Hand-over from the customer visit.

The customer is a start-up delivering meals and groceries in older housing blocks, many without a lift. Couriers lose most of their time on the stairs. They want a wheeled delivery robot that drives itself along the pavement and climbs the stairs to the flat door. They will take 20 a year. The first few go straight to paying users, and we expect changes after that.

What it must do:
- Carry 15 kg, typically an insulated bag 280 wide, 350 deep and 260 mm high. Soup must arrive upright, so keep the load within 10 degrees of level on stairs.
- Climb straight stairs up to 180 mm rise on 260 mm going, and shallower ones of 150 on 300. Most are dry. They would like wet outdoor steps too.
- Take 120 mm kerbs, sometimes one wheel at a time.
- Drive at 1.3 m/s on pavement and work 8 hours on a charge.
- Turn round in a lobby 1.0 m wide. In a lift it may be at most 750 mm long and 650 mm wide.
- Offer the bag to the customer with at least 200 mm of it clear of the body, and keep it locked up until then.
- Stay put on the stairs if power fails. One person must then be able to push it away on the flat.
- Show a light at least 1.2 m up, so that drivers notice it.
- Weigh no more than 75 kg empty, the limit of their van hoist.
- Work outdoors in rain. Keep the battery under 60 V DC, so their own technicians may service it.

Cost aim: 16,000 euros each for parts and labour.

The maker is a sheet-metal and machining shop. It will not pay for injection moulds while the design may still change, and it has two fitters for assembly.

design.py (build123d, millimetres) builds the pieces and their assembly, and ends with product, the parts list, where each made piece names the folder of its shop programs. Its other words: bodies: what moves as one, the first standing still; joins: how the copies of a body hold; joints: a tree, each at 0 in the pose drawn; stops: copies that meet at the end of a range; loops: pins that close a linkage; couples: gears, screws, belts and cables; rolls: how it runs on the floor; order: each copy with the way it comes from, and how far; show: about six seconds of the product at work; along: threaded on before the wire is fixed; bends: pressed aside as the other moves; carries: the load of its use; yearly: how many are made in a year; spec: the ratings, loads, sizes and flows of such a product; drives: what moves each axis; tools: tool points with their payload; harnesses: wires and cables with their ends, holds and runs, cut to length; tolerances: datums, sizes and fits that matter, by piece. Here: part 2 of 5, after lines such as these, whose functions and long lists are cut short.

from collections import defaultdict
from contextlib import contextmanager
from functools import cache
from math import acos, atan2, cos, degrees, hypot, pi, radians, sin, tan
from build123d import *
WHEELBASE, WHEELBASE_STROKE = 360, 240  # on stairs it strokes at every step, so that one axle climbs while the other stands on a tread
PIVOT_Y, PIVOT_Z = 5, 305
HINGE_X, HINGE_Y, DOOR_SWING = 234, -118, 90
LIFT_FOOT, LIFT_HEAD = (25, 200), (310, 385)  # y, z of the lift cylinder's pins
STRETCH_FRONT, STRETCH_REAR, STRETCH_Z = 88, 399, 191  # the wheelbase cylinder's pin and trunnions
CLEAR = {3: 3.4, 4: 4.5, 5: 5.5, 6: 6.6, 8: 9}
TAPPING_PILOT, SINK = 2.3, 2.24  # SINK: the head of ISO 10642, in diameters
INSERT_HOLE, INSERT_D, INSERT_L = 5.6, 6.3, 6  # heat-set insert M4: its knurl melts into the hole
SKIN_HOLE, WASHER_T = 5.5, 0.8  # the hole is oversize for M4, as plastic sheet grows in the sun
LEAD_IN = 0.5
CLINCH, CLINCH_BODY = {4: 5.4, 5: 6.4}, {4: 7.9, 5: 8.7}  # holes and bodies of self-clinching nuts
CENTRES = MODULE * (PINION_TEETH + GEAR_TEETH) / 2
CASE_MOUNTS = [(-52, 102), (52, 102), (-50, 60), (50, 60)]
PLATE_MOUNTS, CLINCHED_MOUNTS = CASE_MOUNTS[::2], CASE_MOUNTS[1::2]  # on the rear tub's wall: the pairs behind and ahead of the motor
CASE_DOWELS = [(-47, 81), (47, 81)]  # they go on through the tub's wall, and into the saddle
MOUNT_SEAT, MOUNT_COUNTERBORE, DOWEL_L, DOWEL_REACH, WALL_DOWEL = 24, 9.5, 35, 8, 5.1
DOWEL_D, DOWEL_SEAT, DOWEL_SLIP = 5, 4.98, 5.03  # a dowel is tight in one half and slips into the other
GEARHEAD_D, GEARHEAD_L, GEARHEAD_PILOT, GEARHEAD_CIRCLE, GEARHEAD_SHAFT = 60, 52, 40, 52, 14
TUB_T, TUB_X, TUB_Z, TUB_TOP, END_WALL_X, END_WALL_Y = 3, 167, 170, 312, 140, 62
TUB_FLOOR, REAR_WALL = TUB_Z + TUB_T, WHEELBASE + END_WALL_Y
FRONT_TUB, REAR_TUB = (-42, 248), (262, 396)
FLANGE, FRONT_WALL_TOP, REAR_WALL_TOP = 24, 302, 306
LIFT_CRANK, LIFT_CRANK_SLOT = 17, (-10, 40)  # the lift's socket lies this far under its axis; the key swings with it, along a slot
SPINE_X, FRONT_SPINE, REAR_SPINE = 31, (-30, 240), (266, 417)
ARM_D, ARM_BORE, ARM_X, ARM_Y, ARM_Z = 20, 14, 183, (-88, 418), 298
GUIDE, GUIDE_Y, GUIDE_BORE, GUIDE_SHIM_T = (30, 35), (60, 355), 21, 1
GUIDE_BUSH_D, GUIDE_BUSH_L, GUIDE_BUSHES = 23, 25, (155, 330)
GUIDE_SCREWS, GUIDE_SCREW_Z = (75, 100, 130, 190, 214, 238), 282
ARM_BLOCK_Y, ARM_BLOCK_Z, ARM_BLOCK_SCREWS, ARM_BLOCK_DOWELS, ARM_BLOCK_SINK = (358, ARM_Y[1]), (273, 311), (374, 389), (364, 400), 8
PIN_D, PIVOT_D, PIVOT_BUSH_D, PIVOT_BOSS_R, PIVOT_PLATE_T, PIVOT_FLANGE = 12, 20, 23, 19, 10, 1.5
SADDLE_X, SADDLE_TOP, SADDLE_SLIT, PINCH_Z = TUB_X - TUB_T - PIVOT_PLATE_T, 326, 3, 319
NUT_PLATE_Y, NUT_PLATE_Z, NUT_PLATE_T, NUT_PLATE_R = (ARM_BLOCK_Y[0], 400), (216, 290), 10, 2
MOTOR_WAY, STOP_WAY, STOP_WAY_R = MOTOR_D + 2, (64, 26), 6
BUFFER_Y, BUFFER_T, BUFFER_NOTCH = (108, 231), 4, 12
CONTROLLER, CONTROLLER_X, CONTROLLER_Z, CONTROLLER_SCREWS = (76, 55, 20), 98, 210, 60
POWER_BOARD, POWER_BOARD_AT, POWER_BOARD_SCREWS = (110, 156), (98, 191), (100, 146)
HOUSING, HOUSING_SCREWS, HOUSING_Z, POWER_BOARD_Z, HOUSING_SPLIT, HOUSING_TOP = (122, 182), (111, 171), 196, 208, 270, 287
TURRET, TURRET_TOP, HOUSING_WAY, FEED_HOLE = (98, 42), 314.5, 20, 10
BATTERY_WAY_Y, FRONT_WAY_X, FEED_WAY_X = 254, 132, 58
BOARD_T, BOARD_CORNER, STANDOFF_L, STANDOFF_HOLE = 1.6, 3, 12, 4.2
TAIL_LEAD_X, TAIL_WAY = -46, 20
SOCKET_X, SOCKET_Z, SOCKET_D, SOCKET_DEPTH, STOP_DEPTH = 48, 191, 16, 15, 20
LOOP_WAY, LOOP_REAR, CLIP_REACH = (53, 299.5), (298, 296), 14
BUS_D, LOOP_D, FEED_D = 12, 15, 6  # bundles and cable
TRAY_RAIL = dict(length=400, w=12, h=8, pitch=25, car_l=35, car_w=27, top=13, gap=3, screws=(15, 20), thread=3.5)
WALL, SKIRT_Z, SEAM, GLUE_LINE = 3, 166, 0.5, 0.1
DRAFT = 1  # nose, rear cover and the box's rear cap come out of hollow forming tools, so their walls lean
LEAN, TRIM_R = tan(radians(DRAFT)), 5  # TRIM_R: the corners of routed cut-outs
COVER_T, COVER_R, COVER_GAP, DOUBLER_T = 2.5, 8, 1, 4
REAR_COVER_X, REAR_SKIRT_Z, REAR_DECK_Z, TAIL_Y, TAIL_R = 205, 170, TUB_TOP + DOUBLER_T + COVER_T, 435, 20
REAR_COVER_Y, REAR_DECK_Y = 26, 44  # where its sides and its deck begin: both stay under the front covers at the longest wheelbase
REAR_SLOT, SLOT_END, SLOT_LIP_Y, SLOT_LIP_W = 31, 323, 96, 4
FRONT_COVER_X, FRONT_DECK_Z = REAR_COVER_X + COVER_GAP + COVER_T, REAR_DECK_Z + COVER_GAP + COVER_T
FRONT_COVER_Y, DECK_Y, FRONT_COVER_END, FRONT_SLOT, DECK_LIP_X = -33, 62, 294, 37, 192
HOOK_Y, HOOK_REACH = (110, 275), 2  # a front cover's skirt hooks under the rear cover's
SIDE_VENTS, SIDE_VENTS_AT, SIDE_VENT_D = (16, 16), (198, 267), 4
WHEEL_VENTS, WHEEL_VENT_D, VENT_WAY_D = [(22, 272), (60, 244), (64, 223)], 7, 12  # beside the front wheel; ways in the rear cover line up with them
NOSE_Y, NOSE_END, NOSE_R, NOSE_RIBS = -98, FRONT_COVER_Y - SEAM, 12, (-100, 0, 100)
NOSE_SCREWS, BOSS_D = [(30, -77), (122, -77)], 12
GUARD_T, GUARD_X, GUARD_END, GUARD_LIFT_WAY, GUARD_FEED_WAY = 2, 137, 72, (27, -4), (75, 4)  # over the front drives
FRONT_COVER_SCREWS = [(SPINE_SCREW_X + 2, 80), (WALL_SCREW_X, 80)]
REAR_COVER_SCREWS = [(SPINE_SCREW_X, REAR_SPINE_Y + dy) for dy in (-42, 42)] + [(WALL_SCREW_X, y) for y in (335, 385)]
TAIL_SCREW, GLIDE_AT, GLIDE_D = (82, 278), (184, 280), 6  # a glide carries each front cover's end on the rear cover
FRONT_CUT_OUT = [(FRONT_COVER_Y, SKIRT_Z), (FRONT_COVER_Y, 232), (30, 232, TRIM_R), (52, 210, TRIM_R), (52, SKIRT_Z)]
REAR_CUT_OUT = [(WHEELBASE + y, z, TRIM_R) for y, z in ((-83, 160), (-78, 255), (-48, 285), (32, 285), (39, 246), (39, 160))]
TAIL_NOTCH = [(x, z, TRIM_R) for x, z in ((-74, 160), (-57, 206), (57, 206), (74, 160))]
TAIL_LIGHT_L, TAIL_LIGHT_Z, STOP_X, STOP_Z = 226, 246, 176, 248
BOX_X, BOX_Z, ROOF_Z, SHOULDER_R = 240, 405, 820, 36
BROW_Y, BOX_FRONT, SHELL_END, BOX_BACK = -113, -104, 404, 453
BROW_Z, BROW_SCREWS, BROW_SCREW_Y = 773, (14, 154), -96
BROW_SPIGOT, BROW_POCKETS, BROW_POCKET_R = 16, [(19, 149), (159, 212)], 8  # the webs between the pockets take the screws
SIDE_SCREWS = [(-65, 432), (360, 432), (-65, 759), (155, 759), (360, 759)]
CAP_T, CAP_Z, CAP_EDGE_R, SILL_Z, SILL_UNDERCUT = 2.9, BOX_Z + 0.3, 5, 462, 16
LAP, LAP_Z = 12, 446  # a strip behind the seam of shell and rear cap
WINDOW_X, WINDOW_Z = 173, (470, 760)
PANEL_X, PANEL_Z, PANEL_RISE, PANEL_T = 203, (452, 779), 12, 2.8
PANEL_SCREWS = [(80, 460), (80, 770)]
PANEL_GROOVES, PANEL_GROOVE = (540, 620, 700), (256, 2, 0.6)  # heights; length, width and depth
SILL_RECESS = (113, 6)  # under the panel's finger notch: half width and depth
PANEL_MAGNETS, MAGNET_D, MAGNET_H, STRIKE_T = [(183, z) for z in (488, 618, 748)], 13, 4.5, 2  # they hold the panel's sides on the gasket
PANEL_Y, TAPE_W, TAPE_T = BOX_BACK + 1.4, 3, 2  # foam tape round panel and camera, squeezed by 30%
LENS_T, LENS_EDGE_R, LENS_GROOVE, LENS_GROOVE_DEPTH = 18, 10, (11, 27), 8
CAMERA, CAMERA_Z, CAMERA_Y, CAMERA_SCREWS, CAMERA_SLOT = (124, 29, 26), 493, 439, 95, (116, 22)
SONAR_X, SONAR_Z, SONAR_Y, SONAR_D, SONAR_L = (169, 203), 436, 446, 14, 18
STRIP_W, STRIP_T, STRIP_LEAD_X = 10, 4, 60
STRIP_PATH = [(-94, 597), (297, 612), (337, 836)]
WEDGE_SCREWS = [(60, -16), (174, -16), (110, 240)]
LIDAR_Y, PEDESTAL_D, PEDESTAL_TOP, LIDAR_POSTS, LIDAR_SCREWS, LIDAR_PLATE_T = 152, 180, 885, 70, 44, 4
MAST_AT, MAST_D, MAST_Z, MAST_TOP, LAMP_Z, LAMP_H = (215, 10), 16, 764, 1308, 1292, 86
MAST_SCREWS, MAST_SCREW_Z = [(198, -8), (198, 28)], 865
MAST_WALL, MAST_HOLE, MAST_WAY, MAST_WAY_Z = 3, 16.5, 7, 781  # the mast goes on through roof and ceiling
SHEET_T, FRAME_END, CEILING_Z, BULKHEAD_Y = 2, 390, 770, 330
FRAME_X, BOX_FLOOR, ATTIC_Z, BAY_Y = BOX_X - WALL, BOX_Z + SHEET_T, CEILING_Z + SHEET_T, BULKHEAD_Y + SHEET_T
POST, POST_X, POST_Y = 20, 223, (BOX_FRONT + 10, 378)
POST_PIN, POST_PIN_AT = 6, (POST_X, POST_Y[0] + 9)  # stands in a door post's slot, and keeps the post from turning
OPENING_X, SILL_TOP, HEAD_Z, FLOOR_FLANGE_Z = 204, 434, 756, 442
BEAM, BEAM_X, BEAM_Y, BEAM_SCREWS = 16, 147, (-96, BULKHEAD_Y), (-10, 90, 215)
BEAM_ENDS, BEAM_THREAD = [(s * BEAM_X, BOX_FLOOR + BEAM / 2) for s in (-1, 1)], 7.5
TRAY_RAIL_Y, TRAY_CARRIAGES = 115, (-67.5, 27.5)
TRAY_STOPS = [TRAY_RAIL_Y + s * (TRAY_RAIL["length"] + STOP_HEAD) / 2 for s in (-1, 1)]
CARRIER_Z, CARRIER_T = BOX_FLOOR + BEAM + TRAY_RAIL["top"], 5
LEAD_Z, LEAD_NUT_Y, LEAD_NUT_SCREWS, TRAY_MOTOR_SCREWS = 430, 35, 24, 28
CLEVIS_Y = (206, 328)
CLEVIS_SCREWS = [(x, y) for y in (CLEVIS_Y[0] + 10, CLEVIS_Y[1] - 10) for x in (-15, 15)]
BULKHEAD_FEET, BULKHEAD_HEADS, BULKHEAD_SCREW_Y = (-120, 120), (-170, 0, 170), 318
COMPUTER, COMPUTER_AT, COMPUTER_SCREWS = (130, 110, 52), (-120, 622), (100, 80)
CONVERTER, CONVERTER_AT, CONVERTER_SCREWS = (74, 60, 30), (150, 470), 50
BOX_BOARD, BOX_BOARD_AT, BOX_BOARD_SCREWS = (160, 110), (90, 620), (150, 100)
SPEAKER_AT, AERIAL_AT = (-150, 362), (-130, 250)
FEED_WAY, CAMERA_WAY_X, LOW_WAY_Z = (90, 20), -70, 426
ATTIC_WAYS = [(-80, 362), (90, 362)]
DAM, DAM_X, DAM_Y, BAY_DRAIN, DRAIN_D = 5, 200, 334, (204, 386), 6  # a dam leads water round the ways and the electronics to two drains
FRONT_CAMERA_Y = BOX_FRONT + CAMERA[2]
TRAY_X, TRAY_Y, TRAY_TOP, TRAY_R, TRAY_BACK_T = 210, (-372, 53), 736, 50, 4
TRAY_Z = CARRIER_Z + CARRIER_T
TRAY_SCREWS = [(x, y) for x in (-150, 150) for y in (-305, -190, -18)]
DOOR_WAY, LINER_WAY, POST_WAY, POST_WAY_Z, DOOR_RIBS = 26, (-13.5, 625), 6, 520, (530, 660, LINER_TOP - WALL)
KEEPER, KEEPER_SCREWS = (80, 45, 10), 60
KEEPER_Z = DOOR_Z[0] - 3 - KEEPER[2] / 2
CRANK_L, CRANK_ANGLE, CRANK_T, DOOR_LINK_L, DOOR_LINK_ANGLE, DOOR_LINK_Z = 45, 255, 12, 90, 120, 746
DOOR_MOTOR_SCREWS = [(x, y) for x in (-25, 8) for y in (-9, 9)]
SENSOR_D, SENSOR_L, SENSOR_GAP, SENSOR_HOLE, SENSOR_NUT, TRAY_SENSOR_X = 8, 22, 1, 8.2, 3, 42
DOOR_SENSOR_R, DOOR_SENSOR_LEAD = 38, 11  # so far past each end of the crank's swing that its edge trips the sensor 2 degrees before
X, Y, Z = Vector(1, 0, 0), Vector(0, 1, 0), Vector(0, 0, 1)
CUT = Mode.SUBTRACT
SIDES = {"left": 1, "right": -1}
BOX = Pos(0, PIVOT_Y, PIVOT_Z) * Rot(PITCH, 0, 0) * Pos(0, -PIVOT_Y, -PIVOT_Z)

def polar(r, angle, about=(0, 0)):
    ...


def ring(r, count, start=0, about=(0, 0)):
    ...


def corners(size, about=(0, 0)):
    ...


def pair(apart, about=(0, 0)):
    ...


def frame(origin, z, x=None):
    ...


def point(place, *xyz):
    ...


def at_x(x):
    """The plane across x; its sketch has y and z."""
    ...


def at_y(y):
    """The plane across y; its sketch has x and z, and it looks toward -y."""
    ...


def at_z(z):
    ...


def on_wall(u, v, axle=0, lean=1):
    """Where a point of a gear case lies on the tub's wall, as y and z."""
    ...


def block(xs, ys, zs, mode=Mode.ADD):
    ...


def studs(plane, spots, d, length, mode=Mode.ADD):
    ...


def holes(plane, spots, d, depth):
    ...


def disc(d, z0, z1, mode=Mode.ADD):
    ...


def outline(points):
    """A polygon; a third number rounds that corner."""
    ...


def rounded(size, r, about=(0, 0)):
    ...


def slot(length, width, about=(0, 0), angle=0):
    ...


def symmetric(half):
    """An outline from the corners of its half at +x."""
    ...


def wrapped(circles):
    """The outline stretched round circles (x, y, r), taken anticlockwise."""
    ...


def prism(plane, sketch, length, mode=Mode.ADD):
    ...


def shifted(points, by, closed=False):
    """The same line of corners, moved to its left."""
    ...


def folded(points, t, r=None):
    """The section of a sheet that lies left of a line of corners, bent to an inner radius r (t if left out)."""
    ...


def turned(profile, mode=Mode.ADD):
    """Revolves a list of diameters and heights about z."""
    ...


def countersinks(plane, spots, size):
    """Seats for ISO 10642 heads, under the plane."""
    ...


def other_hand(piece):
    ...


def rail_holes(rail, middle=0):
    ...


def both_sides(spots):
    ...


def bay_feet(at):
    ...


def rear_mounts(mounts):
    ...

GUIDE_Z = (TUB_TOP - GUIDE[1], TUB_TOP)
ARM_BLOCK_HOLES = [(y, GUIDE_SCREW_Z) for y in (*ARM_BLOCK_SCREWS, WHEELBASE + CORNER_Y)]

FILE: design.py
def make_guide():
    """About the arm's axis in x, and tapped from both faces, so that one piece serves both sides."""
    axis, (front, rear) = [(0, ARM_Z)], GUIDE_BUSHES
    with BuildPart() as guide:
        block((-GUIDE[0] / 2, GUIDE[0] / 2), GUIDE_Y, GUIDE_Z)
        holes(at_y(GUIDE_Y[1]), axis, GUIDE_BORE, GUIDE_Y[1] - GUIDE_Y[0])
        holes(at_y(GUIDE_Y[1]), axis, GUIDE_BUSH_D, GUIDE_Y[1] - rear)
        holes(at_y(front + GUIDE_BUSH_L), axis, GUIDE_BUSH_D, front + GUIDE_BUSH_L - GUIDE_Y[0])
        with Locations(frame((0, front + GUIDE_BUSH_L + 0.3, ARM_Z), Y), frame((0, rear - 0.3, ARM_Z), -Y)):
            Cone(GUIDE_BUSH_D / 2, GUIDE_BORE / 2, 0.6, mode=CUT)  # the bushes stop on the drill's cone
        holes(at_x(-GUIDE[0] / 2), [(y, GUIDE_SCREW_Z) for y in GUIDE_SCREWS], 6, GUIDE[0])
    return guide.part


def make_guide_shim():
    """x and y are the robot's y and z."""
    with BuildPart() as shim:
        block((GUIDE_Y[0], FRONT_TUB[1]), (GUIDE_Z[0] - 2, TUB_TOP - 8), (0, GUIDE_SHIM_T))
        holes(Plane.XY, [(y, GUIDE_SCREW_Z) for y in GUIDE_SCREWS], CLEAR[6], GUIDE_SHIM_T)
    return shim.part


def make_wall_buffer():
    """The tub's wall sways in a turn; this strip keeps the guide's screw heads off battery and housing. x and y are the robot's y and z"""
    with BuildPart() as strip:
        block(BUFFER_Y, (HOUSING_SPLIT, HOUSING_TOP), (0, BUFFER_T))
        for y in GUIDE_SCREWS[2:-1]:
            prism(Plane.XY, slot(2 * BUFFER_NOTCH, BUFFER_NOTCH, (y, GUIDE_SCREW_Z + BUFFER_NOTCH / 2), 90), BUFFER_T, CUT)
    return strip.part


def make_arm_block():
    """Counterbored from both faces, so that one piece serves both sides."""
    half = ARM_X - TUB_X
    with BuildPart() as holder:
        block((-half, half), ARM_BLOCK_Y, ARM_BLOCK_Z)
        holes(at_y(ARM_BLOCK_Y[1]), [(0, ARM_Z)], ARM_D, ARM_BLOCK_Y[1] - ARM_BLOCK_Y[0])  # H7; the arm is bonded in with retaining compound
        holes(at_x(-half), ARM_BLOCK_HOLES, CLEAR[5], 2 * half)
        for s in SIDES.values():
            holes(at_x(s * half), ARM_BLOCK_HOLES, MOUNT_COUNTERBORE, -s * ARM_BLOCK_SINK)
        holes(at_x(-half), [(y, GUIDE_SCREW_Z) for y in ARM_BLOCK_DOWELS], DOWEL_SEAT, 2 * half)
    return holder.part


def make_nut_plate():
    """Ties a rear gear case to its arm block behind the tub's thin wall, and takes two screws of each. x and y are the robot's y and z"""
    with BuildPart() as plate:
        with BuildSketch() as sketch:
            add(outline([(NUT_PLATE_Y[i], NUT_PLATE_Z[j]) for i, j in ((0, 0), (1, 0), (1, 1), (0, 1))]))
            with Locations(on_wall(0, CENTRES, WHEELBASE, -1)):
                Circle(MOTOR_WAY / 2, mode=CUT)
            add(rounded(STOP_WAY, STOP_WAY_R, (REAR_WALL, STOP_Z)), mode=CUT)
            fillet([v for v in sketch.vertices() if round(v.X) in NUT_PLATE_Y or round(v.Y) in NUT_PLATE_Z], NUT_PLATE_R)
        extrude(amount=NUT_PLATE_T)
        holes(Plane.XY, rear_mounts(PLATE_MOUNTS) + ARM_BLOCK_HOLES[:2], 5, NUT_PLATE_T)
        holes(Plane.XY, rear_mounts(CASE_DOWELS[:1]), CLEAR[5], NUT_PLATE_T)
    return plate.part


def make_slide_arm():
    d, length = ARM_D - 0.02, ARM_Y[1] - ARM_Y[0]
    return make_turned([(ARM_BORE, 0), (d - 2, 0), (d, 1), (d, length - 1), (d - 2, length), (ARM_BORE, length)])


def rail_section(rail, play=0):
    w, n, h = rail["w"] / 2 + play, rail["w"] * 0.42 + play, rail["h"]
    side = [(w, -play), (w, 0.45 * h), (n, 0.58 * h), (n, 0.68 * h), (w, 0.8 * h), (w, h + play)]
    return outline(side + [(-y, z) for y, z in side[::-1]])


RAIL_SINK = 4.5


def make_rail(rail):
    with BuildPart() as bar:
        prism(at_x(-rail["length"] / 2), rail_section(rail), rail["length"])
        with Locations(*[(x, 0, rail["h"]) for x in rail_holes(rail)]):
            CounterBoreHole(1.75, 3, RAIL_SINK)
    return bar.part


def make_carriage(rail):
    with BuildPart() as carriage:
        prism(at_z(rail["gap"]), rounded((rail["car_l"], rail["car_w"]), 1), rail["top"] - rail["gap"])
        prism(at_x(-rail["car_l"] / 2), rail_section(rail, 0.05), rail["car_l"], CUT)
        holes(at_z(rail["top"]), corners(rail["screws"]), 3, -rail["thread"])
    return carriage.part


SADDLE_FRONT, SADDLE_BACK = PIVOT_Y - PIVOT_BOSS_R, PIVOT_Y + 14


def saddle_plate():
    (y, z), gap = on_wall(0, CENTRES), GEARHEAD_D + 1
    with BuildPart() as saddle:
        prism(Plane.XY, outline([(-38, 214, 6), (y, 214), (y, 181), (80, 181, 6), (94, 218, 6), (94, 244, 10), (SADDLE_BACK + 10, PIVOT_Z + 8),
                                 (SADDLE_BACK, PIVOT_Z + 8, 2), (SADDLE_BACK, SADDLE_TOP, 2), (SADDLE_FRONT, SADDLE_TOP, 2),
                                 (SADDLE_FRONT, 294, 10), (-28, 266, 10)]), PIVOT_PLATE_T)
        prism(Plane.XY, slot(3 * gap, gap, (y, z - gap), 90), PIVOT_PLATE_T, CUT)
        holes(Plane.XY, [on_wall(*p) for p in CASE_MOUNTS], 5, PIVOT_PLATE_T)
        holes(Plane.XY, [on_wall(*p) for p in CASE_DOWELS], WALL_DOWEL, PIVOT_PLATE_T)
        holes(Plane.XY, [(PIVOT_Y, PIVOT_Z)], PIVOT_D, PIVOT_PLATE_T)
    return saddle.part


def make_saddle():
    """Straddles the gearhead, takes the gear case's screws and clamps the box's pivot pin; x and y are the robot's y and z."""
    bolt = [(PINCH_Z, PIVOT_PLATE_T / 2)]
    with BuildPart() as saddle:
        add(saddle_plate())
        holes(at_x(SADDLE_FRONT), bolt, CLEAR[5], PIVOT_BOSS_R)
        holes(at_x(PIVOT_Y), bolt, 5, SADDLE_BACK - PIVOT_Y)
        block((PIVOT_Y - SADDLE_SLIT / 2, PIVOT_Y + SADDLE_SLIT / 2), (PIVOT_Z, SADDLE_TOP), (0, PIVOT_PLATE_T), CUT)
    return saddle.part


ARM_THREAD = 15


def make_pivot_arm():
    """x and y are the box's y and z."""
    low, r = PIVOT_Z - PIVOT_BOSS_R, PIVOT_BOSS_R
    with BuildPart() as arm:
        prism(Plane.XY, outline([(-22, BOX_Z), (-22, 386, 8), (-3, 338, 20), (PIVOT_Y - r, 314, 16), (PIVOT_Y - r, low, 17),
                                 (PIVOT_Y + r - 3, low, 18), (42, 331, 20), (228, 384, 5), (228, BOX_Z)]), PIVOT_PLATE_T)
        prism(Plane.XY, outline([(0, 388, 6), (16, 344, 6), (76, 356, 6), (76, 388, 6)]), PIVOT_PLATE_T, CUT)
        holes(Plane.XY, [(PIVOT_Y, PIVOT_Z)], PIVOT_BUSH_D, PIVOT_PLATE_T)
        holes(at_y(BOX_Z), [(y, PIVOT_PLATE_T / 2) for y in BEAM_SCREWS], 5, ARM_THREAD)
    return arm.part


PIVOT_PIN_X = BEAM_X - PIVOT_PLATE_T / 2 - 0.3
PIVOT_PIN_L = TUB_X + 3 - PIVOT_PIN_X
PIVOT_GROOVE = (12, TUB_X - TUB_T + 0.2 - PIVOT_PIN_X, 1.35)  # DIN 6799 size 12, behind an end of 16
PIVOT_PIN_PROFILE = [(25, -3), (26, -2.5), (26, 0), (PIVOT_D - 0.04, 0), (PIVOT_D - 0.04, PIVOT_GROOVE[1] - LEAD_IN),
                     (PIVOT_D - 1, PIVOT_GROOVE[1]), (16, PIVOT_GROOVE[1]), (16, PIVOT_PIN_L - 1), (14, PIVOT_PIN_L)]
PIN_GROOVE = (9, 2 * SPINE_X + 0.5, 1.15)  # DIN 6799 size 9: diameter, start, width
PIN_PROFILE = [(15, -2.5), (16, -2), (16, 0), (PIN_D - 0.06, 0), (PIN_D - 0.06, 2 * SPINE_X + 4), (PIN_D - 2, 2 * SPINE_X + 5)]


def make_grooved_pin(profile, groove):
    (d, start, width), head = groove, profile[1][0]
    with BuildPart() as pin:
        turned([(0, profile[0][1]), *profile, (0, profile[-1][1])])
        turned([(d, start), (head, start), (head, start + width), (d, start + width)], CUT)
    return pin.part


def make_pivot_pin():
    return make_grooved_pin(PIVOT_PIN_PROFILE, PIVOT_GROOVE)


def make_cylinder_pin():
    return make_grooved_pin(PIN_PROFILE, PIN_GROOVE)


# Electric cylinders: the rear pin is the origin and lies along x, the rod points to +z, the motor lies at +y
LIFT_TOP = point(BOX, 0, *LIFT_HEAD)
LIFT_WAY = (LIFT_TOP - Vector(0, *LIFT_FOOT)).normalized()
LIFT = dict(pins=(LIFT_TOP - Vector(0, *LIFT_FOOT)).length, tube=38, end=290, offset=44, motor=(44, 185), stroke=70, piston=200,
            gearbox=(14, 50))
STRETCH = dict(pins=STRETCH_REAR - STRETCH_FRONT, tube=32, end=293, offset=40, motor=(42, 104), stroke=WHEELBASE_STROKE, piston=20,
               gearbox=(-18, 18))
EYE_W, EYE_D, ROD_D, PISTON_L, GEARBOX_R = 2 * (SPINE_X - TUB_T) - 1, 22, 20, 12, 23


def cylinder_case(unit, screw_end_r, crank):
    """Gearbox and tube; crank is the plane of the hand crank's hexagon socket."""
    low, high = unit["gearbox"]
    prism(at_z(low), wrapped([(0, 0, screw_end_r), (0, unit["offset"], GEARBOX_R)]), high - low)
    prism(at_z(high), rounded((unit["tube"], unit["tube"]), 7), unit["end"] - high)
    holes(at_z(high), pair(unit["tube"]), 4, unit["end"])  # grooves for the end switches
    disc(ROD_D + 0.1, high, unit["end"], CUT)
    disc(ROD_D + 4.1, unit["piston"], unit["piston"] + PISTON_L + unit["stroke"], CUT)
    prism(crank, outline(ring(3 / cos(radians(30)), 6)), 6, CUT)


def make_lift_body():
    with BuildPart() as body:
        studs(at_x(-EYE_W / 2), [(0, 0)], EYE_D, EYE_W)
        block((-12, 12), (-9, 9), (0, LIFT["gearbox"][0]))
        cylinder_case(LIFT, GEARBOX_R, Plane((0, -LIFT_CRANK, LIFT["gearbox"][0]), X, Z))
        holes(at_x(-EYE_W / 2), [(0, 0)], PIN_D, EYE_W)
    return body.part


def make_stretch_body():
    with BuildPart() as body:
        studs(at_x(-EYE_W / 2), [(0, 0)], EYE_D, EYE_W)
        studs(at_x(-SPINE_X - 1), [(0, 0)], PIN_D - 0.06, 2 * SPINE_X + 2)  # trunnions
        cylinder_case(STRETCH, STRETCH["tube"] / 2 + 1, at_z(STRETCH["gearbox"][0]))
    return body.part


def make_cylinder_rod(unit):
    with BuildPart() as rod:
        disc(ROD_D, unit["piston"], unit["pins"])
        disc(ROD_D + 4, unit["piston"], unit["piston"] + PISTON_L)
        studs(at_x(-EYE_W / 2), [(0, unit["pins"])], EYE_D, EYE_W)
        holes(at_x(-EYE_W / 2), [(0, unit["pins"])], PIN_D, EYE_W)
    return rod.part


# ---------------------------------------------------------------- Power board's housing

HOUSING_CORNER = corners(HOUSING, POWER_BOARD_AT)[0]
TURRET_Y = HOUSING_CORNER[1] + HOUSING[1] - TURRET[1]
LID_SEAT = HOUSING_SPLIT + WALL
# Each way looks inward from the wall's outer face; all but the loop's lie in the joint, so that no plug is threaded
HOUSING_WAYS = {"battery": (Plane((HOUSING_CORNER[0], BATTERY_WAY_Y, HOUSING_SPLIT), Y, X), HOUSING_WAY),
                "front way": (Plane((FRONT_WAY_X, HOUSING_CORNER[1], HOUSING_SPLIT), X, Y), HOUSING_WAY),
                "feed way": (Plane((FEED_WAY_X, HOUSING_CORNER[1], HOUSING_SPLIT), X, Y), FEED_HOLE),
                "loop front": (Plane((LOOP_WAY[0], TURRET_Y, LOOP_WAY[1]), X, Y), HOUSING_WAY)}


def walled(size, about, inset):
    return rounded([side - 2 * inset for side in size], 4 - inset, about)


@cache
def housing_shell():
    """Tub and lid in one. The cable loop of the wheelbase leaves by the turret, and glides on the lid."""
    turret, posts = (HOUSING_CORNER[0] + TURRET[0] / 2, TURRET_Y + TURRET[1] / 2), corners(HOUSING_SCREWS, POWER_BOARD_AT)
    with BuildPart() as shell:
        for inset, mode in ((0, Mode.ADD), (WALL, CUT)):
            prism(at_z(HOUSING_Z + inset), walled(HOUSING, POWER_BOARD_AT, inset), HOUSING_TOP - HOUSING_Z - 2 * inset, mode)
            prism(at_z(HOUSING_SPLIT), walled(TURRET, turret, inset), TURRET_TOP - HOUSING_SPLIT - inset, mode)
        studs(at_z(HOUSING_Z), posts, 10, HOUSING_TOP - HOUSING_Z)
        studs(at_z(HOUSING_TOP), posts[1:2], 10, TURRET_TOP - HOUSING_TOP)
        holes(at_z(HOUSING_SPLIT), posts, TAPPING_PILOT, -9)
        holes(at_z(HOUSING_SPLIT), posts, CLEAR[3], WALL)
        holes(at_z(LID_SEAT), posts, 6.5, TURRET_TOP - LID_SEAT)
        for plane, d in HOUSING_WAYS.values():
            holes(plane, [(0, 0)], d, WALL)
    return shell.part


def make_board_housing():
    with BuildPart() as housing:
        add(housing_shell())
        split(bisect_by=at_z(HOUSING_SPLIT), keep=Keep.BOTTOM)
        studs(at_z(TUB_FLOOR), bay_feet(POWER_BOARD_AT), 14, HOUSING_Z - TUB_FLOOR)
        holes(at_z(TUB_FLOOR), bay_feet(POWER_BOARD_AT), TAPPING_PILOT, 9)
        bosses = corners(POWER_BOARD_SCREWS, POWER_BOARD_AT)
        props = pair(POWER_BOARD_SCREWS[0], (POWER_BOARD_AT[0], POWER_BOARD_AT[1] - 12))  # take the push on fuses and plugs
        studs(at_z(HOUSING_Z), bosses + props, 7.5, POWER_BOARD_Z - HOUSING_Z)
        holes(at_z(POWER_BOARD_Z), bosses, TAPPING_PILOT, -9)
    return housing.part


def make_housing_lid():
    """It is bedded in a sealant that stays soft."""
    with BuildPart() as lid:
        add(housing_shell())
        split(bisect_by=at_z(HOUSING_SPLIT))
    return lid.part


# ---------------------------------------------------------------- Chassis covers

def leaning(size, z):
    """Where a wall that stands at this size at the skirt lies at the height z."""
    return size - (z - SKIRT_Z) * LEAN


def front_section(inset):
    """The section of the front covers, moved in from their sides and deck."""
    x, top = FRONT_COVER_X - inset, FRONT_DECK_Z - inset
    return symmetric([(x, SKIRT_Z), (leaning(x, top), top, COVER_R - inset)])


def nose_top(y):
    return FRONT_DECK_Z - (NOSE_END - y) * LEAN


def nose_body(inset, beyond=0):
    """The nose as it is formed: closed below the skirt, and running on beyond its rim."""
    rim, face, low, r = NOSE_END + beyond, NOSE_Y + inset, SKIRT_Z - NOSE_R - 3, NOSE_R - inset
    side = [(rim, low - (rim - face) * LEAN), (face, low, r), (face, nose_top(face) - inset, r), (rim, nose_top(rim) - inset)]
    x = FRONT_COVER_X - inset + beyond * LEAN
    with BuildPart() as body:
        prism(at_x(-BOX_X), outline(side), 2 * BOX_X)
        extrude(at_y(rim) * symmetric([(leaning(x, 0), 0), (leaning(x, BOX_Z), BOX_Z)]), amount=rim - face + 1, taper=DRAFT, mode=Mode.INTERSECT)
        fillet([e for e in body.edges() if abs(e.center().X) > 1 and e.center().Y < rim - 1], COVER_R - inset)
    return body.part


def make_nose_cover():
    with BuildPart() as cover:
        add(nose_body(0))
        add(nose_body(COVER_T), mode=CUT)
        split(bisect_by=at_z(SKIRT_Z))
        holes(at_z(TUB_TOP), both_sides(NOSE_SCREWS), CLEAR[4], FRONT_DECK_Z - TUB_TOP)
    return cover.part


GUARD_Y, GUARD_TOP = -END_WALL_Y - FLANGE, TUB_TOP + GUARD_T


def make_nose_brace():
    """Bonded into the nose: a bar that seats the screws, and ribs that bear on the tub's front wall"""
    (x, y), inset = NOSE_SCREWS[-1], COVER_T + GLUE_LINE
    low, high, wall = SKIRT_Z + 14, CONTROLLER_Z + 30, -END_WALL_Y - SEAM
    rib = outline([(NOSE_Y, low), (wall, low, 3), (wall, high, 10), (GUARD_Y - 1, TUB_TOP - 10, 10), (GUARD_Y - 1, FRONT_DECK_Z), (NOSE_Y, FRONT_DECK_Z)])
    with BuildPart() as brace:
        block((-x - 8, x + 8), (GUARD_Y - 4, y + 8), (GUARD_TOP, FRONT_DECK_Z))
        for middle in NOSE_RIBS:
            prism(at_x(middle - WALL / 2), rib, WALL)
            block((middle - LAP / 2, middle + LAP / 2), (NOSE_Y, NOSE_Y + inset + 2), (low, TUB_TOP))  # gluing flange
        add(nose_body(inset), mode=Mode.INTERSECT)
        holes(at_z(TUB_TOP), both_sides(NOSE_SCREWS), CLEAR[4], FRONT_DECK_Z - TUB_TOP)
    return brace.part


def make_splash_guard():
    """Roofs the front drives and controllers where the deck is open for the box to tilt. It slides in from the front"""
    (half, start), (x, y) = GUARD_LIFT_WAY, GUARD_FEED_WAY
    with BuildPart() as guard:
        prism(Plane.XY, symmetric([(GUARD_X, GUARD_Y, 4), (GUARD_X, GUARD_END, 4), (half, GUARD_END, 4), (half, start, 16)]), GUARD_T)
        prism(Plane.XY, slot(36, 20, GUARD_FEED_WAY, 90), GUARD_T, CUT)
        block((x - FEED_D / 2 - SEAM, x + FEED_D / 2 + SEAM), (y, GUARD_END), (0, GUARD_T), CUT)  # lets it pass the box's cable
        holes(Plane.XY, both_sides(NOSE_SCREWS), SKIN_HOLE, GUARD_T)
    return guard.part


@cache
def make_left_front_cover():
    length, side, under = FRONT_COVER_END - FRONT_COVER_Y, at_x(FRONT_COVER_X), FRONT_DECK_Z - COVER_T
    with BuildPart() as cover:
        prism(at_y(FRONT_COVER_END), front_section(0), length)
        prism(at_y(FRONT_COVER_END), front_section(COVER_T), length, CUT)
        split(bisect_by=at_x(FRONT_SLOT))
        block((0, DECK_LIP_X), (FRONT_COVER_Y, DECK_Y), (TUB_TOP, FRONT_DECK_Z), CUT)
        block((REAR_COVER_X - HOOK_REACH, FRONT_COVER_X - 1), HOOK_Y, (SKIRT_Z, REAR_SKIRT_Z - COVER_GAP))
        for cut_out in (FRONT_CUT_OUT, REAR_CUT_OUT):
            prism(side, outline(cut_out), -2 * WALL, CUT)
        holes(side, WHEEL_VENTS, WHEEL_VENT_D, -2 * WALL)
        holes(side, corners(SIDE_VENTS, SIDE_VENTS_AT), SIDE_VENT_D, -2 * WALL)
        studs(at_z(TUB_TOP), FRONT_COVER_SCREWS, BOSS_D, under - TUB_TOP)
        holes(at_z(TUB_TOP), FRONT_COVER_SCREWS, CLEAR[4], FRONT_DECK_Z - TUB_TOP)
        countersinks(at_z(FRONT_DECK_Z), FRONT_COVER_SCREWS, 4)
        holes(at_z(under), [GLIDE_AT], GLIDE_D, COVER_T)
    return cover.part


def make_right_front_cover():
    return other_hand(make_left_front_cover())

def tail_body(inset, beyond=0):
    """The rear cover as it is formed: closed in front, and running on below its skirt."""
    x, y, top, low = REAR_COVER_X - inset, TAIL_Y - inset, REAR_DECK_Z - inset, REAR_SKIRT_Z - beyond
    front, r = REAR_COVER_Y - TAIL_R - 4, TAIL_R - inset
    with BuildPart() as body:
        prism(at_x(-BOX_X), outline([(front - (top - low) * LEAN, low), (front, top, r), (leaning(y, top), top, r), (leaning(y, low), low)]), 2 * BOX_X)
        prism(at_y(2 * TAIL_Y), symmetric([(leaning(x, low), low), (leaning(x, BOX_Z), BOX_Z)]), 3 * TAIL_Y, Mode.INTERSECT)
        fillet([e for e in body.edges() if abs(e.center().X) > 1 and e.center().Z > low + 1], COVER_R - inset)
    return body.part


def deck_cut_out():
    """The lift's slot, the deck's front edge, and notches for the front covers' bosses, which come in from the side."""
    ((inner, y), (outer, _)), room = FRONT_COVER_SCREWS, BOSS_D / 2 + 2
    ahead, notch = REAR_COVER_Y - 2 * TRIM_R, y + room
    half = [(REAR_SLOT, SLOT_END), (REAR_SLOT, notch), (inner + room + HOOK_REACH, notch), (inner + room + HOOK_REACH, REAR_DECK_Y),
            (outer - room, REAR_DECK_Y), (outer - room, notch), (outer + room + HOOK_REACH, notch), (outer + room + HOOK_REACH, ahead)]
    return symmetric([(*corner, TRIM_R) for corner in half])


VENT_WAYS = [(y, z) for y, z in WHEEL_VENTS if y > REAR_COVER_Y]
TAIL_HOLES = {CLEAR[4]: both_sides([TAIL_SCREW]), 8.5: [(TAIL_LEAD_X, TAIL_LIGHT_Z)],
              SOCKET_D + 0.2: [(STOP_X, STOP_Z)]}  # IEC 60947-5-1 panel hole


def make_rear_cover():
    with BuildPart() as cover:
        add(tail_body(0))
        add(tail_body(COVER_T), mode=CUT)
        split(bisect_by=at_y(REAR_COVER_Y), keep=Keep.BOTTOM)
        prism(at_z(REAR_DECK_Z), deck_cut_out(), -COVER_T, CUT)
        holes(at_z(REAR_DECK_Z), both_sides(REAR_COVER_SCREWS), SKIN_HOLE, -COVER_T)
        prism(at_x(-REAR_COVER_X), outline(REAR_CUT_OUT), 2 * REAR_COVER_X, CUT)
        holes(at_x(-REAR_COVER_X), VENT_WAYS, VENT_WAY_D, 2 * REAR_COVER_X)
        prism(at_y(TAIL_Y), outline(TAIL_NOTCH), 2 * WALL, CUT)
        for d, spots in TAIL_HOLES.items():
            holes(at_y(TAIL_Y), spots, d, 2 * WALL)
    return cover.part


def make_deck_doubler():
    """Bonded under the rear deck, it seats the screws; its arms are the lip of the slot."""
    (inner, first), _, (outer, front), (_, back) = REAR_COVER_SCREWS
    lip, land = REAR_SLOT + SLOT_LIP_W, 9
    with BuildPart() as doubler:
        prism(Plane.XY, symmetric([(REAR_SLOT, SLOT_END, TRIM_R), (REAR_SLOT, SLOT_LIP_Y), (lip, SLOT_LIP_Y), (lip, first - land, TRIM_R),
                                   (inner + land, first - land, TRIM_R), (inner + land, front - land, TRIM_R),
                                   (outer + land, front - land, TRIM_R), (outer + land, back + land, TRIM_R)]), DOUBLER_T)
        for spot in pair(inner + outer, (0, (front + back) / 2)):
            prism(Plane.XY, rounded((outer - inner - 2 * land, back - front - land), TRIM_R, spot), DOUBLER_T, CUT)
        holes(Plane.XY, both_sides(REAR_COVER_SCREWS), SKIN_HOLE, DOUBLER_T)
    return doubler.part


def on_tail(x, z, depth=0):
    """A place on the tail's leaning face, or so deep under it; it looks aft."""
    return frame((x, leaning(TAIL_Y - depth, z), z), (0, 1, LEAN), X)


def make_tail_boss():
    """Bonded inside the tail, it bears on the tub's wall; about its screw in x"""
    screw, foot = [(0, TAIL_SCREW[1])], Plane(on_tail(0, TAIL_SCREW[1], COVER_T + GLUE_LINE))
    with BuildPart() as boss:
        studs(at_y(foot.origin.Y - 1), screw, BOSS_D, foot.origin.Y - 1 - REAR_WALL)
        studs(foot, [(0, 0)], 2 * BOSS_D, -2)
        holes(at_y(TAIL_Y), screw, CLEAR[4], TAIL_Y - REAR_WALL)
    return boss.part


# ---------------------------------------------------------------- Box frame

DOOR_MOTOR_AT = polar(DOOR_LINK_L, DOOR_LINK_ANGLE, (HINGE_X, HINGE_Y))
DOOR_MOTOR_HOLES = [(DOOR_MOTOR_AT[0] + y, DOOR_MOTOR_AT[1] - x) for x, y in DOOR_MOTOR_SCREWS]
DOOR_SENSORS = [polar(DOOR_SENSOR_R, a, DOOR_MOTOR_AT) for a in (CRANK_ANGLE + DOOR_SENSOR_LEAD, CRANK_ANGLE - DOOR_SWING - DOOR_SENSOR_LEAD)]
TRAY_SENSOR = (TRAY_SENSOR_X, CARRIER_Z + CARRIER_T / 2)
FLOOR_END = SHELL_END - SEAM
POSTS = both_sides([(POST_X, y) for y in POST_Y])
FRONT_CAMERA_SCREWS = pair(CAMERA_SCREWS - 20, (0, FRONT_CAMERA_Y - 10))
FRONT_CAMERA_LEAD = (-20, FRONT_CAMERA_Y - 9)


def front_relief(z):
    block((-OPENING_X - 3, OPENING_X + 3), (BOX_FRONT, BOX_FRONT + 6), (z, z + SHEET_T), CUT)


def make_box_floor():
    section = [(-FRAME_X, FLOOR_FLANGE_Z), (-FRAME_X, BOX_Z), (FRAME_X, BOX_Z), (FRAME_X, FLOOR_FLANGE_Z)]
    with BuildPart() as floor:
        prism(at_y(FLOOR_END), folded(section, SHEET_T), FLOOR_END - BOX_FRONT)
        front_relief(BOX_Z)
        prism(at_x(-OPENING_X), folded([(BOX_FRONT, SILL_TOP), (BOX_FRONT, BOX_Z), (0, BOX_Z)], SHEET_T), 2 * OPENING_X)
        holes(at_x(-FRAME_X), SIDE_SCREWS[:2], CLINCH[4], 2 * FRAME_X)
        holes(at_y(BOX_FRONT), pair(KEEPER_SCREWS, (0, KEEPER_Z)), CLEAR[4], -SHEET_T)
        face = at_z(BOX_Z)
        holes(face, POSTS + CLEVIS_SCREWS + both_sides([(BEAM_X, y) for y in BEAM_SCREWS]), CLEAR[5], SHEET_T)
        holes(face, FRONT_CAMERA_SCREWS + [(x, BULKHEAD_SCREW_Y) for x in BULKHEAD_FEET], CLEAR[4], SHEET_T)
        holes(face, both_sides(WEDGE_SCREWS), CLEAR[3], SHEET_T)
        holes(face, both_sides([POST_PIN_AT]), POST_PIN, SHEET_T)
        holes(face, [FEED_WAY], 14, SHEET_T)
        holes(face, [FRONT_CAMERA_LEAD], 14, SHEET_T)
        holes(face, both_sides([BAY_DRAIN]), DRAIN_D, SHEET_T)
        holes(face, [SPEAKER_AT, *ring(10, 6, 0, SPEAKER_AT)], 5.5, SHEET_T)
    return floor.part


def make_ceiling():
    with BuildPart() as ceiling:
        prism(at_y(FRAME_END), folded([(FRAME_X, 750), (FRAME_X, ATTIC_Z), (-FRAME_X, ATTIC_Z), (-FRAME_X, 750)], SHEET_T), FRAME_END - BOX_FRONT)
        front_relief(CEILING_Z)
        prism(at_x(-OPENING_X), folded([(0, ATTIC_Z), (BOX_FRONT, ATTIC_Z), (BOX_FRONT, HEAD_Z)], SHEET_T), 2 * OPENING_X)
        holes(at_x(-FRAME_X), SIDE_SCREWS[2:], CLINCH[4], 2 * FRAME_X)
        face = at_z(CEILING_Z)
        holes(face, POSTS, CLEAR[5], SHEET_T)
        holes(face, corners((LIDAR_POSTS, LIDAR_POSTS), (0, LIDAR_Y)) + [(x, BULKHEAD_SCREW_Y) for x in BULKHEAD_HEADS], CLEAR[4], SHEET_T)
        holes(face, both_sides(DOOR_MOTOR_HOLES), CLEAR[3], SHEET_T)
        holes(face, both_sides([DOOR_MOTOR_AT]), 11, SHEET_T)
        holes(face, both_sides(DOOR_SENSORS), SENSOR_HOLE, SHEET_T)
        holes(face, both_sides([POST_PIN_AT]), POST_PIN, SHEET_T)
        holes(face, [MAST_AT], MAST_HOLE, SHEET_T)
        for spot in ATTIC_WAYS:
            prism(face, slot(130, 36, spot), SHEET_T, CUT)
    return ceiling.part


def make_bulkhead():
    with BuildPart() as wall:
        prism(at_x(-130), folded([(LIFT_HEAD[0] - 20, BOX_FLOOR), (BAY_Y, BOX_FLOOR), (BAY_Y, 500)], SHEET_T), 260)
        prism(at_x(-OPENING_X), folded([(BAY_Y, BOX_FLOOR + 8), (BAY_Y, CEILING_Z), (BAY_Y - FLANGE, CEILING_Z)], SHEET_T), 2 * OPENING_X)
        for x, z in BEAM_ENDS:  # tabs that take the lift's thrust to the rail beams
            block((x - 12, x + 12), (BULKHEAD_Y, BAY_Y), (BOX_FLOOR + 1, z + 1))
        holes(at_z(BOX_FLOOR), CLEVIS_SCREWS[2:], CLEAR[5], SHEET_T)
        holes(at_z(BOX_FLOOR), [(x, BULKHEAD_SCREW_Y) for x in BULKHEAD_FEET], CLINCH[4], SHEET_T)
        holes(at_z(CEILING_Z), [(x, BULKHEAD_SCREW_Y) for x in BULKHEAD_HEADS], CLINCH[4], -SHEET_T)
        face = at_y(BAY_Y)
        holes(face, [(0, LEAD_Z)], 18.2, SHEET_T)
        holes(face, [TRAY_SENSOR], SENSOR_HOLE, SHEET_T)
        holes(face, pair(TRAY_MOTOR_SCREWS, (0, LEAD_Z)), CLEAR[3], SHEET_T)
        holes(face, corners(COMPUTER_SCREWS, COMPUTER_AT) + pair(CONVERTER_SCREWS, CONVERTER_AT) + BEAM_ENDS, CLEAR[4], SHEET_T)
        holes(face, corners(BOX_BOARD_SCREWS, BOX_BOARD_AT), STANDOFF_HOLE, SHEET_T)
        holes(face, [(FEED_WAY[0], LOW_WAY_Z), (CAMERA_WAY_X, LOW_WAY_Z)], 20, SHEET_T)
    return wall.part


def make_clevis():
    """A channel, long enough to spread the moment of the lift's slanting thrust over the thin floor."""
    (front, back), low, nose = CLEVIS_Y, LIFT_HEAD[1] - 14, BOX_Z - 16
    with BuildPart() as clevis:
        prism(at_y(back), folded([(SPINE_X, low), (SPINE_X, BOX_Z), (-SPINE_X, BOX_Z), (-SPINE_X, low)], TUB_T), back - front)
        prism(at_x(-SPINE_X), outline([(front, BOX_Z), (front, nose, 4), (LIFT_HEAD[0] - 14, low, 20), (back, low, 10), (back, BOX_Z)]),
              2 * SPINE_X, Mode.INTERSECT)
        holes(at_x(-SPINE_X), [LIFT_HEAD], PIN_D, 2 * SPINE_X)
        holes(at_z(BOX_Z), CLEVIS_SCREWS, CLEAR[5], -TUB_T)
    return clevis.part


# 20 x 20 frame profile with 6 mm slots: one side, repeated four times round
POST_SIDE = [(10, -9), (10, -3.1), (8.2, -3.1), (8.2, -5.5), (6.6, -5.5), (3.9, -2.8),
             (3.9, 2.8), (6.6, 5.5), (8.2, 5.5), (8.2, 3.1), (10, 3.1), (10, 9)]
POST_SECTION = [(x * c - y * s, x * s + y * c) for c, s in ((1, 0), (0, 1), (-1, 0), (0, -1)) for x, y in POST_SIDE]
POST_L, POST_BORE, POST_THREAD = CEILING_Z - BOX_FLOOR, 4.2, 14


def make_post():
    with BuildPart() as post:
        prism(Plane.XY, outline(POST_SECTION), POST_L)
        disc(POST_BORE, 0, POST_L, CUT)
        disc(5, 0, POST_THREAD, CUT)
        disc(5, POST_L - POST_THREAD, POST_L, CUT)
        holes(at_y(POST / 2), [(0, POST_WAY_Z - BOX_FLOOR)], POST_WAY, POST)  # for the door's wires
    return post.part


TRAY_RAIL_SCREWS = rail_holes(TRAY_RAIL, TRAY_RAIL_Y)[::3]
BEAM_SINK = 6


def make_rail_beam():
    with BuildPart() as beam:
        block((-BEAM / 2, BEAM / 2), BEAM_Y, (0, BEAM))
        with Locations(*[(0, y, BEAM) for y in BEAM_SCREWS]):
            CounterBoreHole(CLEAR[5] / 2, 5, BEAM_SINK)
        holes(Plane.XY, [(0, y) for y in TRAY_RAIL_SCREWS], 3, BEAM)
        holes(Plane.XY, [(0, y) for y in TRAY_STOPS], 5, BEAM)
        holes(at_y(BEAM_Y[1]), [(0, BEAM / 2)], 4, BEAM_THREAD)
    return beam.part


CARRIAGE_SCREWS = both_sides([p for y in TRAY_CARRIAGES for p in corners(TRAY_RAIL["screws"][::-1], (BEAM_X, y))])
NUT_SCREWS = pair(LEAD_NUT_SCREWS, (0, LEAD_NUT_Y))


def make_carrier():
    front, back = TRAY_Y[0] + 50, TRAY_Y[1]
    with BuildPart() as carrier:
        prism(Plane.XY, rounded((330, back - front), 10, (0, (front + back) / 2)), CARRIER_T)
        for y in (-225, -65):
            prism(Plane.XY, rounded((200, 125), 20, (0, y)), CARRIER_T, CUT)
        holes(Plane.XY, TRAY_SCREWS, 4, CARRIER_T)
        holes(Plane.XY, CARRIAGE_SCREWS + NUT_SCREWS, CLEAR[3], CARRIER_T)
        countersinks(at_z(CARRIER_T), CARRIAGE_SCREWS + NUT_SCREWS, 3)
    return carrier.part


def make_tray():
    section = [(-TRAY_X, TRAY_TOP), (-TRAY_X, TRAY_Z), (TRAY_X, TRAY_Z), (TRAY_X, TRAY_TOP)]
    with BuildPart() as tray:
        prism(at_y(TRAY_Y[1]), folded(section, WALL, TRAY_R - WALL), TRAY_Y[1] - TRAY_Y[0])
        fillet(tray.edges().filter_by(Axis.X).group_by(Axis.Z)[-1].group_by(Axis.Y)[0], 15)
        holes(at_z(TRAY_Z), TRAY_SCREWS, 5.5, WALL)
    return tray.part


def make_tray_back():
    x, low, r = TRAY_X - WALL - 0.1, TRAY_Z + WALL + 0.1, TRAY_R - WALL - 0.1
    with BuildPart() as back:
        prism(Plane.XY, outline([(-x, TRAY_TOP), (-x, low, r), (x, low, r), (x, TRAY_TOP)]), TRAY_BACK_T)
    return back.part


def make_lead_screw():
    with BuildPart() as screw:
        disc(8, -20, BAY_Y - LEAD_NUT_Y + 18)
    return screw.part


def make_lead_nut():
    top = CARRIER_Z - LEAD_Z
    with BuildPart() as nut:
        block((-17, 17), (-10, 10), (-7, top))
        holes(at_y(10), [(0, 0)], 8, 20)
        holes(at_z(top), pair(LEAD_NUT_SCREWS), 3, -7)
    return nut.part


TRAY_MOTOR_L = 56


def make_tray_motor():
    with BuildPart() as motor:
        disc(36, -TRAY_MOTOR_L, 0)
        disc(18, 0, SHEET_T)
        disc(8.1, -20, SHEET_T, CUT)
        holes(Plane.XY, pair(TRAY_MOTOR_SCREWS), 3, -7)
    return motor.part


# ---------------------------------------------------------------- Box skin

def arch(inset, low=BOX_Z):
    """The box's section, moved in from its sides and roof."""
    x, top, r = BOX_X - inset, ROOF_Z - inset, max(SHOULDER_R - inset, 8)
    return outline([(-x, low), (x, low), (x, top, r), (-x, top, r)])


def strip_y(z):
    (y0, z0), (y1, z1) = STRIP_PATH[1:]
    return y0 + (y1 - y0) * (z - z0) / (z1 - z0)


STRIP_LEAD = (STRIP_LEAD_X, round(strip_y(ROOF_Z)))


def make_shell():
    section = [(BOX_X, BOX_Z), (BOX_X, ROOF_Z), (-BOX_X, ROOF_Z), (-BOX_X, BOX_Z)]
    with BuildPart() as shell:
        prism(at_y(SHELL_END), folded(section, WALL, SHOULDER_R - WALL), SHELL_END - BOX_FRONT)
        holes(at_x(-BOX_X), SIDE_SCREWS, SKIN_HOLE, 2 * BOX_X)
        roof = at_z(ROOF_Z)
        holes(roof, [(0, LIDAR_Y)], 130, -WALL)
        holes(roof, BROW_HOLES + MAST_SCREWS, CLEAR[3], -WALL)
        holes(roof, [STRIP_LEAD], 7, -WALL)
        holes(roof, [MAST_AT], MAST_HOLE, -12)
    return shell.part


def brow_spigot():
    """It lies inside the shell; its lower corners clear the posts' screws."""
    relief = POST_X - 7
    with BuildSketch() as spigot:
        add(arch(WALL + GLUE_LINE, BROW_Z))
        add(symmetric([(relief - 6, BROW_Z), (relief, BROW_Z + 6, BROW_POCKET_R), (BOX_X, BROW_Z + 6), (BOX_X, ROOF_Z)]), mode=Mode.INTERSECT)
    return spigot.sketch


def brow_pockets():
    low, top = BROW_Z + WALL, ROOF_Z - 2 * WALL - 1
    return [rounded((b - a, top - low), BROW_POCKET_R, spot) for a, b in BROW_POCKETS for spot in pair(a + b, (0, (low + top) / 2))]


BROW_BACK, BROW_HOLES = BOX_FRONT + BROW_SPIGOT, both_sides([(x, BROW_SCREW_Y) for x in BROW_SCREWS])


def make_brow():
    with BuildPart() as brow:
        prism(at_y(BOX_FRONT), arch(0, BROW_Z), BOX_FRONT - BROW_Y)
        prism(at_y(BROW_BACK), brow_spigot(), BROW_SPIGOT)
        for pocket in brow_pockets():
            prism(at_y(BROW_BACK), pocket, BROW_BACK - BROW_Y - WALL, CUT)
        holes(at_z(ROOF_Z - WALL), BROW_HOLES, TAPPING_PILOT, -9)
    return brow.part


SILL_KNEE, SILL_FOOT = PANEL_Z[0] - 2, BOX_BACK - SILL_UNDERCUT


def cap_floor(y):
    return CAP_Z + (y - SHELL_END) * LEAN


def finger_recess(inset):
    """Its sides slope at 45 degrees, and its floor runs out in the sill's undercut."""
    (half, depth), grow, reach = SILL_RECESS, inset * tan(radians(45 / 2)), 24
    floor = rounded((2 * (half - depth + grow), 2 * (reach + grow)), 4 + grow, (0, SILL_KNEE - depth - reach))
    with BuildPart() as recess:
        extrude(at_y(BOX_BACK - depth - inset) * floor, amount=-depth - 1, taper=-45)
        fillet(recess.edges().group_by(Axis.Y)[0], 4 + inset)
    return recess.part


def cap_body(inset, beyond=-SEAM):
    """The box's tail end with its undercut sill, moved in by inset; it runs on so far beyond the shell's end."""
    rim = SHELL_END - beyond
    side = shifted([(rim, cap_floor(rim)), (SILL_FOOT, cap_floor(SILL_FOOT)), (BOX_BACK, SILL_KNEE), (BOX_BACK, ROOF_Z + 10)], inset)
    side = [(y, z, r and r - inset) for (y, z, _), r in zip(side, (0, 12, 10, 0))]
    with BuildPart() as body:
        extrude(Plane.ZX.offset(rim) * Rot(0, 0, -90) * arch(inset - beyond * LEAN, BOX_Z - 10), amount=BOX_BACK + 1 - rim, taper=DRAFT)
        prism(at_x(-BOX_X - 1), outline([*side, (rim, ROOF_Z + 10)]), 2 * BOX_X + 2, Mode.INTERSECT)
        shoulders = [e for e in body.edges() if e.center().Z > SILL_Z and e.center().Y < BOX_BACK - inset - 1]
        fillet([e for e in body.edges() if e.center().Y > rim + 1 and e not in shoulders and (abs(e.center().X) > 1 or e.center().Z > SILL_Z)],
               CAP_EDGE_R - inset)
        add(finger_recess(inset), mode=CUT)
    return body.part


MAGNET_Y, CAP_INSIDE = PANEL_Y + PANEL_RISE - STRIKE_T, BOX_BACK - CAP_T - GLUE_LINE
SILL_LIP_X, SILL_LIP_Y = FRAME_X - 2 * SHEET_T, (SHELL_END - 10, SHELL_END + LAP)
SILL_LIP_Z = cap_floor(SILL_LIP_Y[1]) + CAP_T
REAR_STRIP_LEAD = (BOX_X - sum(LENS_GROOVE) / 2, 700)
PAD_D, PEG_D, SONAR_SEAT = 9, 6, SONAR_D - 0.6  # the seats squeeze the sensors' rubber sleeves
CAP_HOLES = {PEG_D + 0.2: both_sides(PANEL_MAGNETS), 7: [REAR_STRIP_LEAD], PAD_D + 0.2: both_sides(PANEL_SCREWS),
             SONAR_D: both_sides([(x, SONAR_Z) for x in SONAR_X])}


def cap_window():
    return rounded((2 * WINDOW_X, WINDOW_Z[1] - WINDOW_Z[0]), 12, (0, sum(WINDOW_Z) / 2))


def make_rear_cap():
    with BuildPart() as cap:
        add(cap_body(0))
        add(cap_body(CAP_T), mode=CUT)
        prism(at_y(BOX_BACK), cap_window(), CAP_T, CUT)
        for d, spots in CAP_HOLES.items():
            holes(at_y(BOX_BACK), spots, d, SILL_UNDERCUT)
    return cap.part


# Fittings that are bonded into the rear cap
LAP_INSET = WALL + GLUE_LINE


def make_lap_strip():
    x, top = BOX_X - LAP_INSET, ROOF_Z - LAP_INSET
    with BuildPart() as strip:
        prism(at_y(SHELL_END + LAP), folded([(x, LAP_Z), (x, top), (-x, top), (-x, LAP_Z)], WALL, SHOULDER_R - LAP_INSET - WALL), 2 * LAP)
    return strip.part


def make_sill_lip():
    """It seals on the floor's gasket."""
    with BuildPart() as lip:
        block((-SILL_LIP_X, SILL_LIP_X), SILL_LIP_Y, (0, WALL))
    return lip.part


def make_panel_boss():
    """Its pad goes through the cap's wall, and sets the gasket's squeeze; the pad's face is z = 0."""
    shoulder = CAP_INSIDE - PANEL_Y
    return make_turned([(0, -11), (16, -11), (16, shoulder), (PAD_D, shoulder), (PAD_D, 0), (INSERT_HOLE, 0), (INSERT_HOLE, -8), (0, -8)])


def make_magnet_post():
    """The magnet's face is z = 0."""
    foot, seat, d = BOX_BACK + GLUE_LINE - MAGNET_Y, MAGNET_D + 0.3, MAGNET_D + 4
    return make_turned([(0, foot - WALL), (PEG_D, foot - WALL), (PEG_D, foot), (d, foot), (d, -SEAM), (seat, -SEAM), (seat, -MAGNET_H), (0, -MAGNET_H)])


def make_sonar_holder():
    """About the middle of its pair in x; its foot lies on the sill's slope."""
    apart, slope = SONAR_X[1] - SONAR_X[0], Vector(0, SILL_UNDERCUT, SILL_KNEE - cap_floor(SILL_FOOT))
    with BuildPart() as holder:
        prism(at_y(BOX_BACK), slot(apart + SONAR_D + 8, SONAR_D + 8, (0, SONAR_Z)), BOX_BACK - SONAR_Y + 14)
        split(bisect_by=Plane((0, BOX_BACK, SILL_KNEE), X, X.cross(slope)).offset(CAP_T + GLUE_LINE))
        holes(at_y(BOX_BACK), pair(apart, (0, SONAR_Z)), SONAR_SEAT, 30)
    return holder.part


def make_camera_bracket():
    x, back, low = CAMERA_SCREWS / 2, CAMERA_Y - 6, PANEL_Z[0] + 2
    with BuildPart() as bracket:
        block((-x - 18, x + 18), (CAP_INSIDE - WALL, CAP_INSIDE), (low, WINDOW_Z[0]))
        for middle in (-x, x):
            prism(at_x(middle - 9), outline([(CAP_INSIDE, low), (back, low, 4), (back, CAMERA_Z + 8), (CAMERA_Y, CAMERA_Z + 8),
                                             (CAMERA_Y, WINDOW_Z[0], 4), (CAP_INSIDE, WINDOW_Z[0])]), 18)
        holes(at_y(CAMERA_Y), pair(CAMERA_SCREWS, (0, CAMERA_Z)), CLEAR[4], CAMERA_Y - back)
    return bracket.part


# The raised field of the rear panel, with a finger notch above and below
PANEL_HALF = [(108, 476), (122, 459), (184, 459), (196, 474), (196, 772), (124, 772), (114, 752)]
PANEL_FIELD = PANEL_HALF + [(-x, z) for x, z in PANEL_HALF[::-1]]


def panel_field(grow, y):
    """The raised field as a solid that stands on the plane at y."""
    with BuildPart() as field:
        sections = []
        for by, level in ((grow + 5, y), (grow, y + PANEL_RISE)):
            edge = [(u, v, 7 + by if turn > 0 else 9 - by) for u, v, turn in shifted(PANEL_FIELD, -by, closed=True)]
            sections.append(at_y(level) * outline(edge))
        loft(sections, ruled=True)
    return field.part


PANEL_INSET = PANEL_T * tan(atan2(PANEL_RISE, 5) / 2)


def make_rear_panel():
    with BuildPart() as panel:
        block((-PANEL_X, PANEL_X), (PANEL_Y, PANEL_Y + PANEL_T), PANEL_Z)
        add(panel_field(0, PANEL_Y + PANEL_T))
        fillet(panel.edges().group_by(Axis.Y)[-1], PANEL_T)
        add(panel_field(-PANEL_INSET, PANEL_Y), mode=CUT)
        prism(at_y(PANEL_Y + PANEL_RISE), slot(*CAMERA_SLOT, (0, CAMERA_Z)), -PANEL_T, CUT)
        holes(at_y(PANEL_Y), both_sides(PANEL_SCREWS), SKIN_HOLE, -PANEL_T)
        for z in PANEL_GROOVES:
            prism(at_y(PANEL_Y + PANEL_RISE + PANEL_T), slot(*PANEL_GROOVE[:2], (0, z)), PANEL_GROOVE[2], CUT)
    return panel.part


def make_panel_gasket():
    with BuildPart() as tape:
        for inset, mode in ((0, Mode.ADD), (TAPE_W, CUT)):
            block((inset - PANEL_X, PANEL_X - inset), (0, TAPE_T), (PANEL_Z[0] + inset, PANEL_Z[1] - inset), mode)
    return tape.part


def make_floor_gasket():
    with BuildPart() as tape:
        block((-SILL_LIP_X, SILL_LIP_X), (0, TAPE_W), (0, TAPE_T))
    return tape.part


def make_ceiling_dam():
    with BuildPart() as dam:
        prism(Plane.XY, folded([(-DAM_X, FRAME_END), (-DAM_X, DAM_Y), (DAM_X, DAM_Y), (DAM_X, FRAME_END)], DAM, 3 * DAM), DAM)
    return dam.part
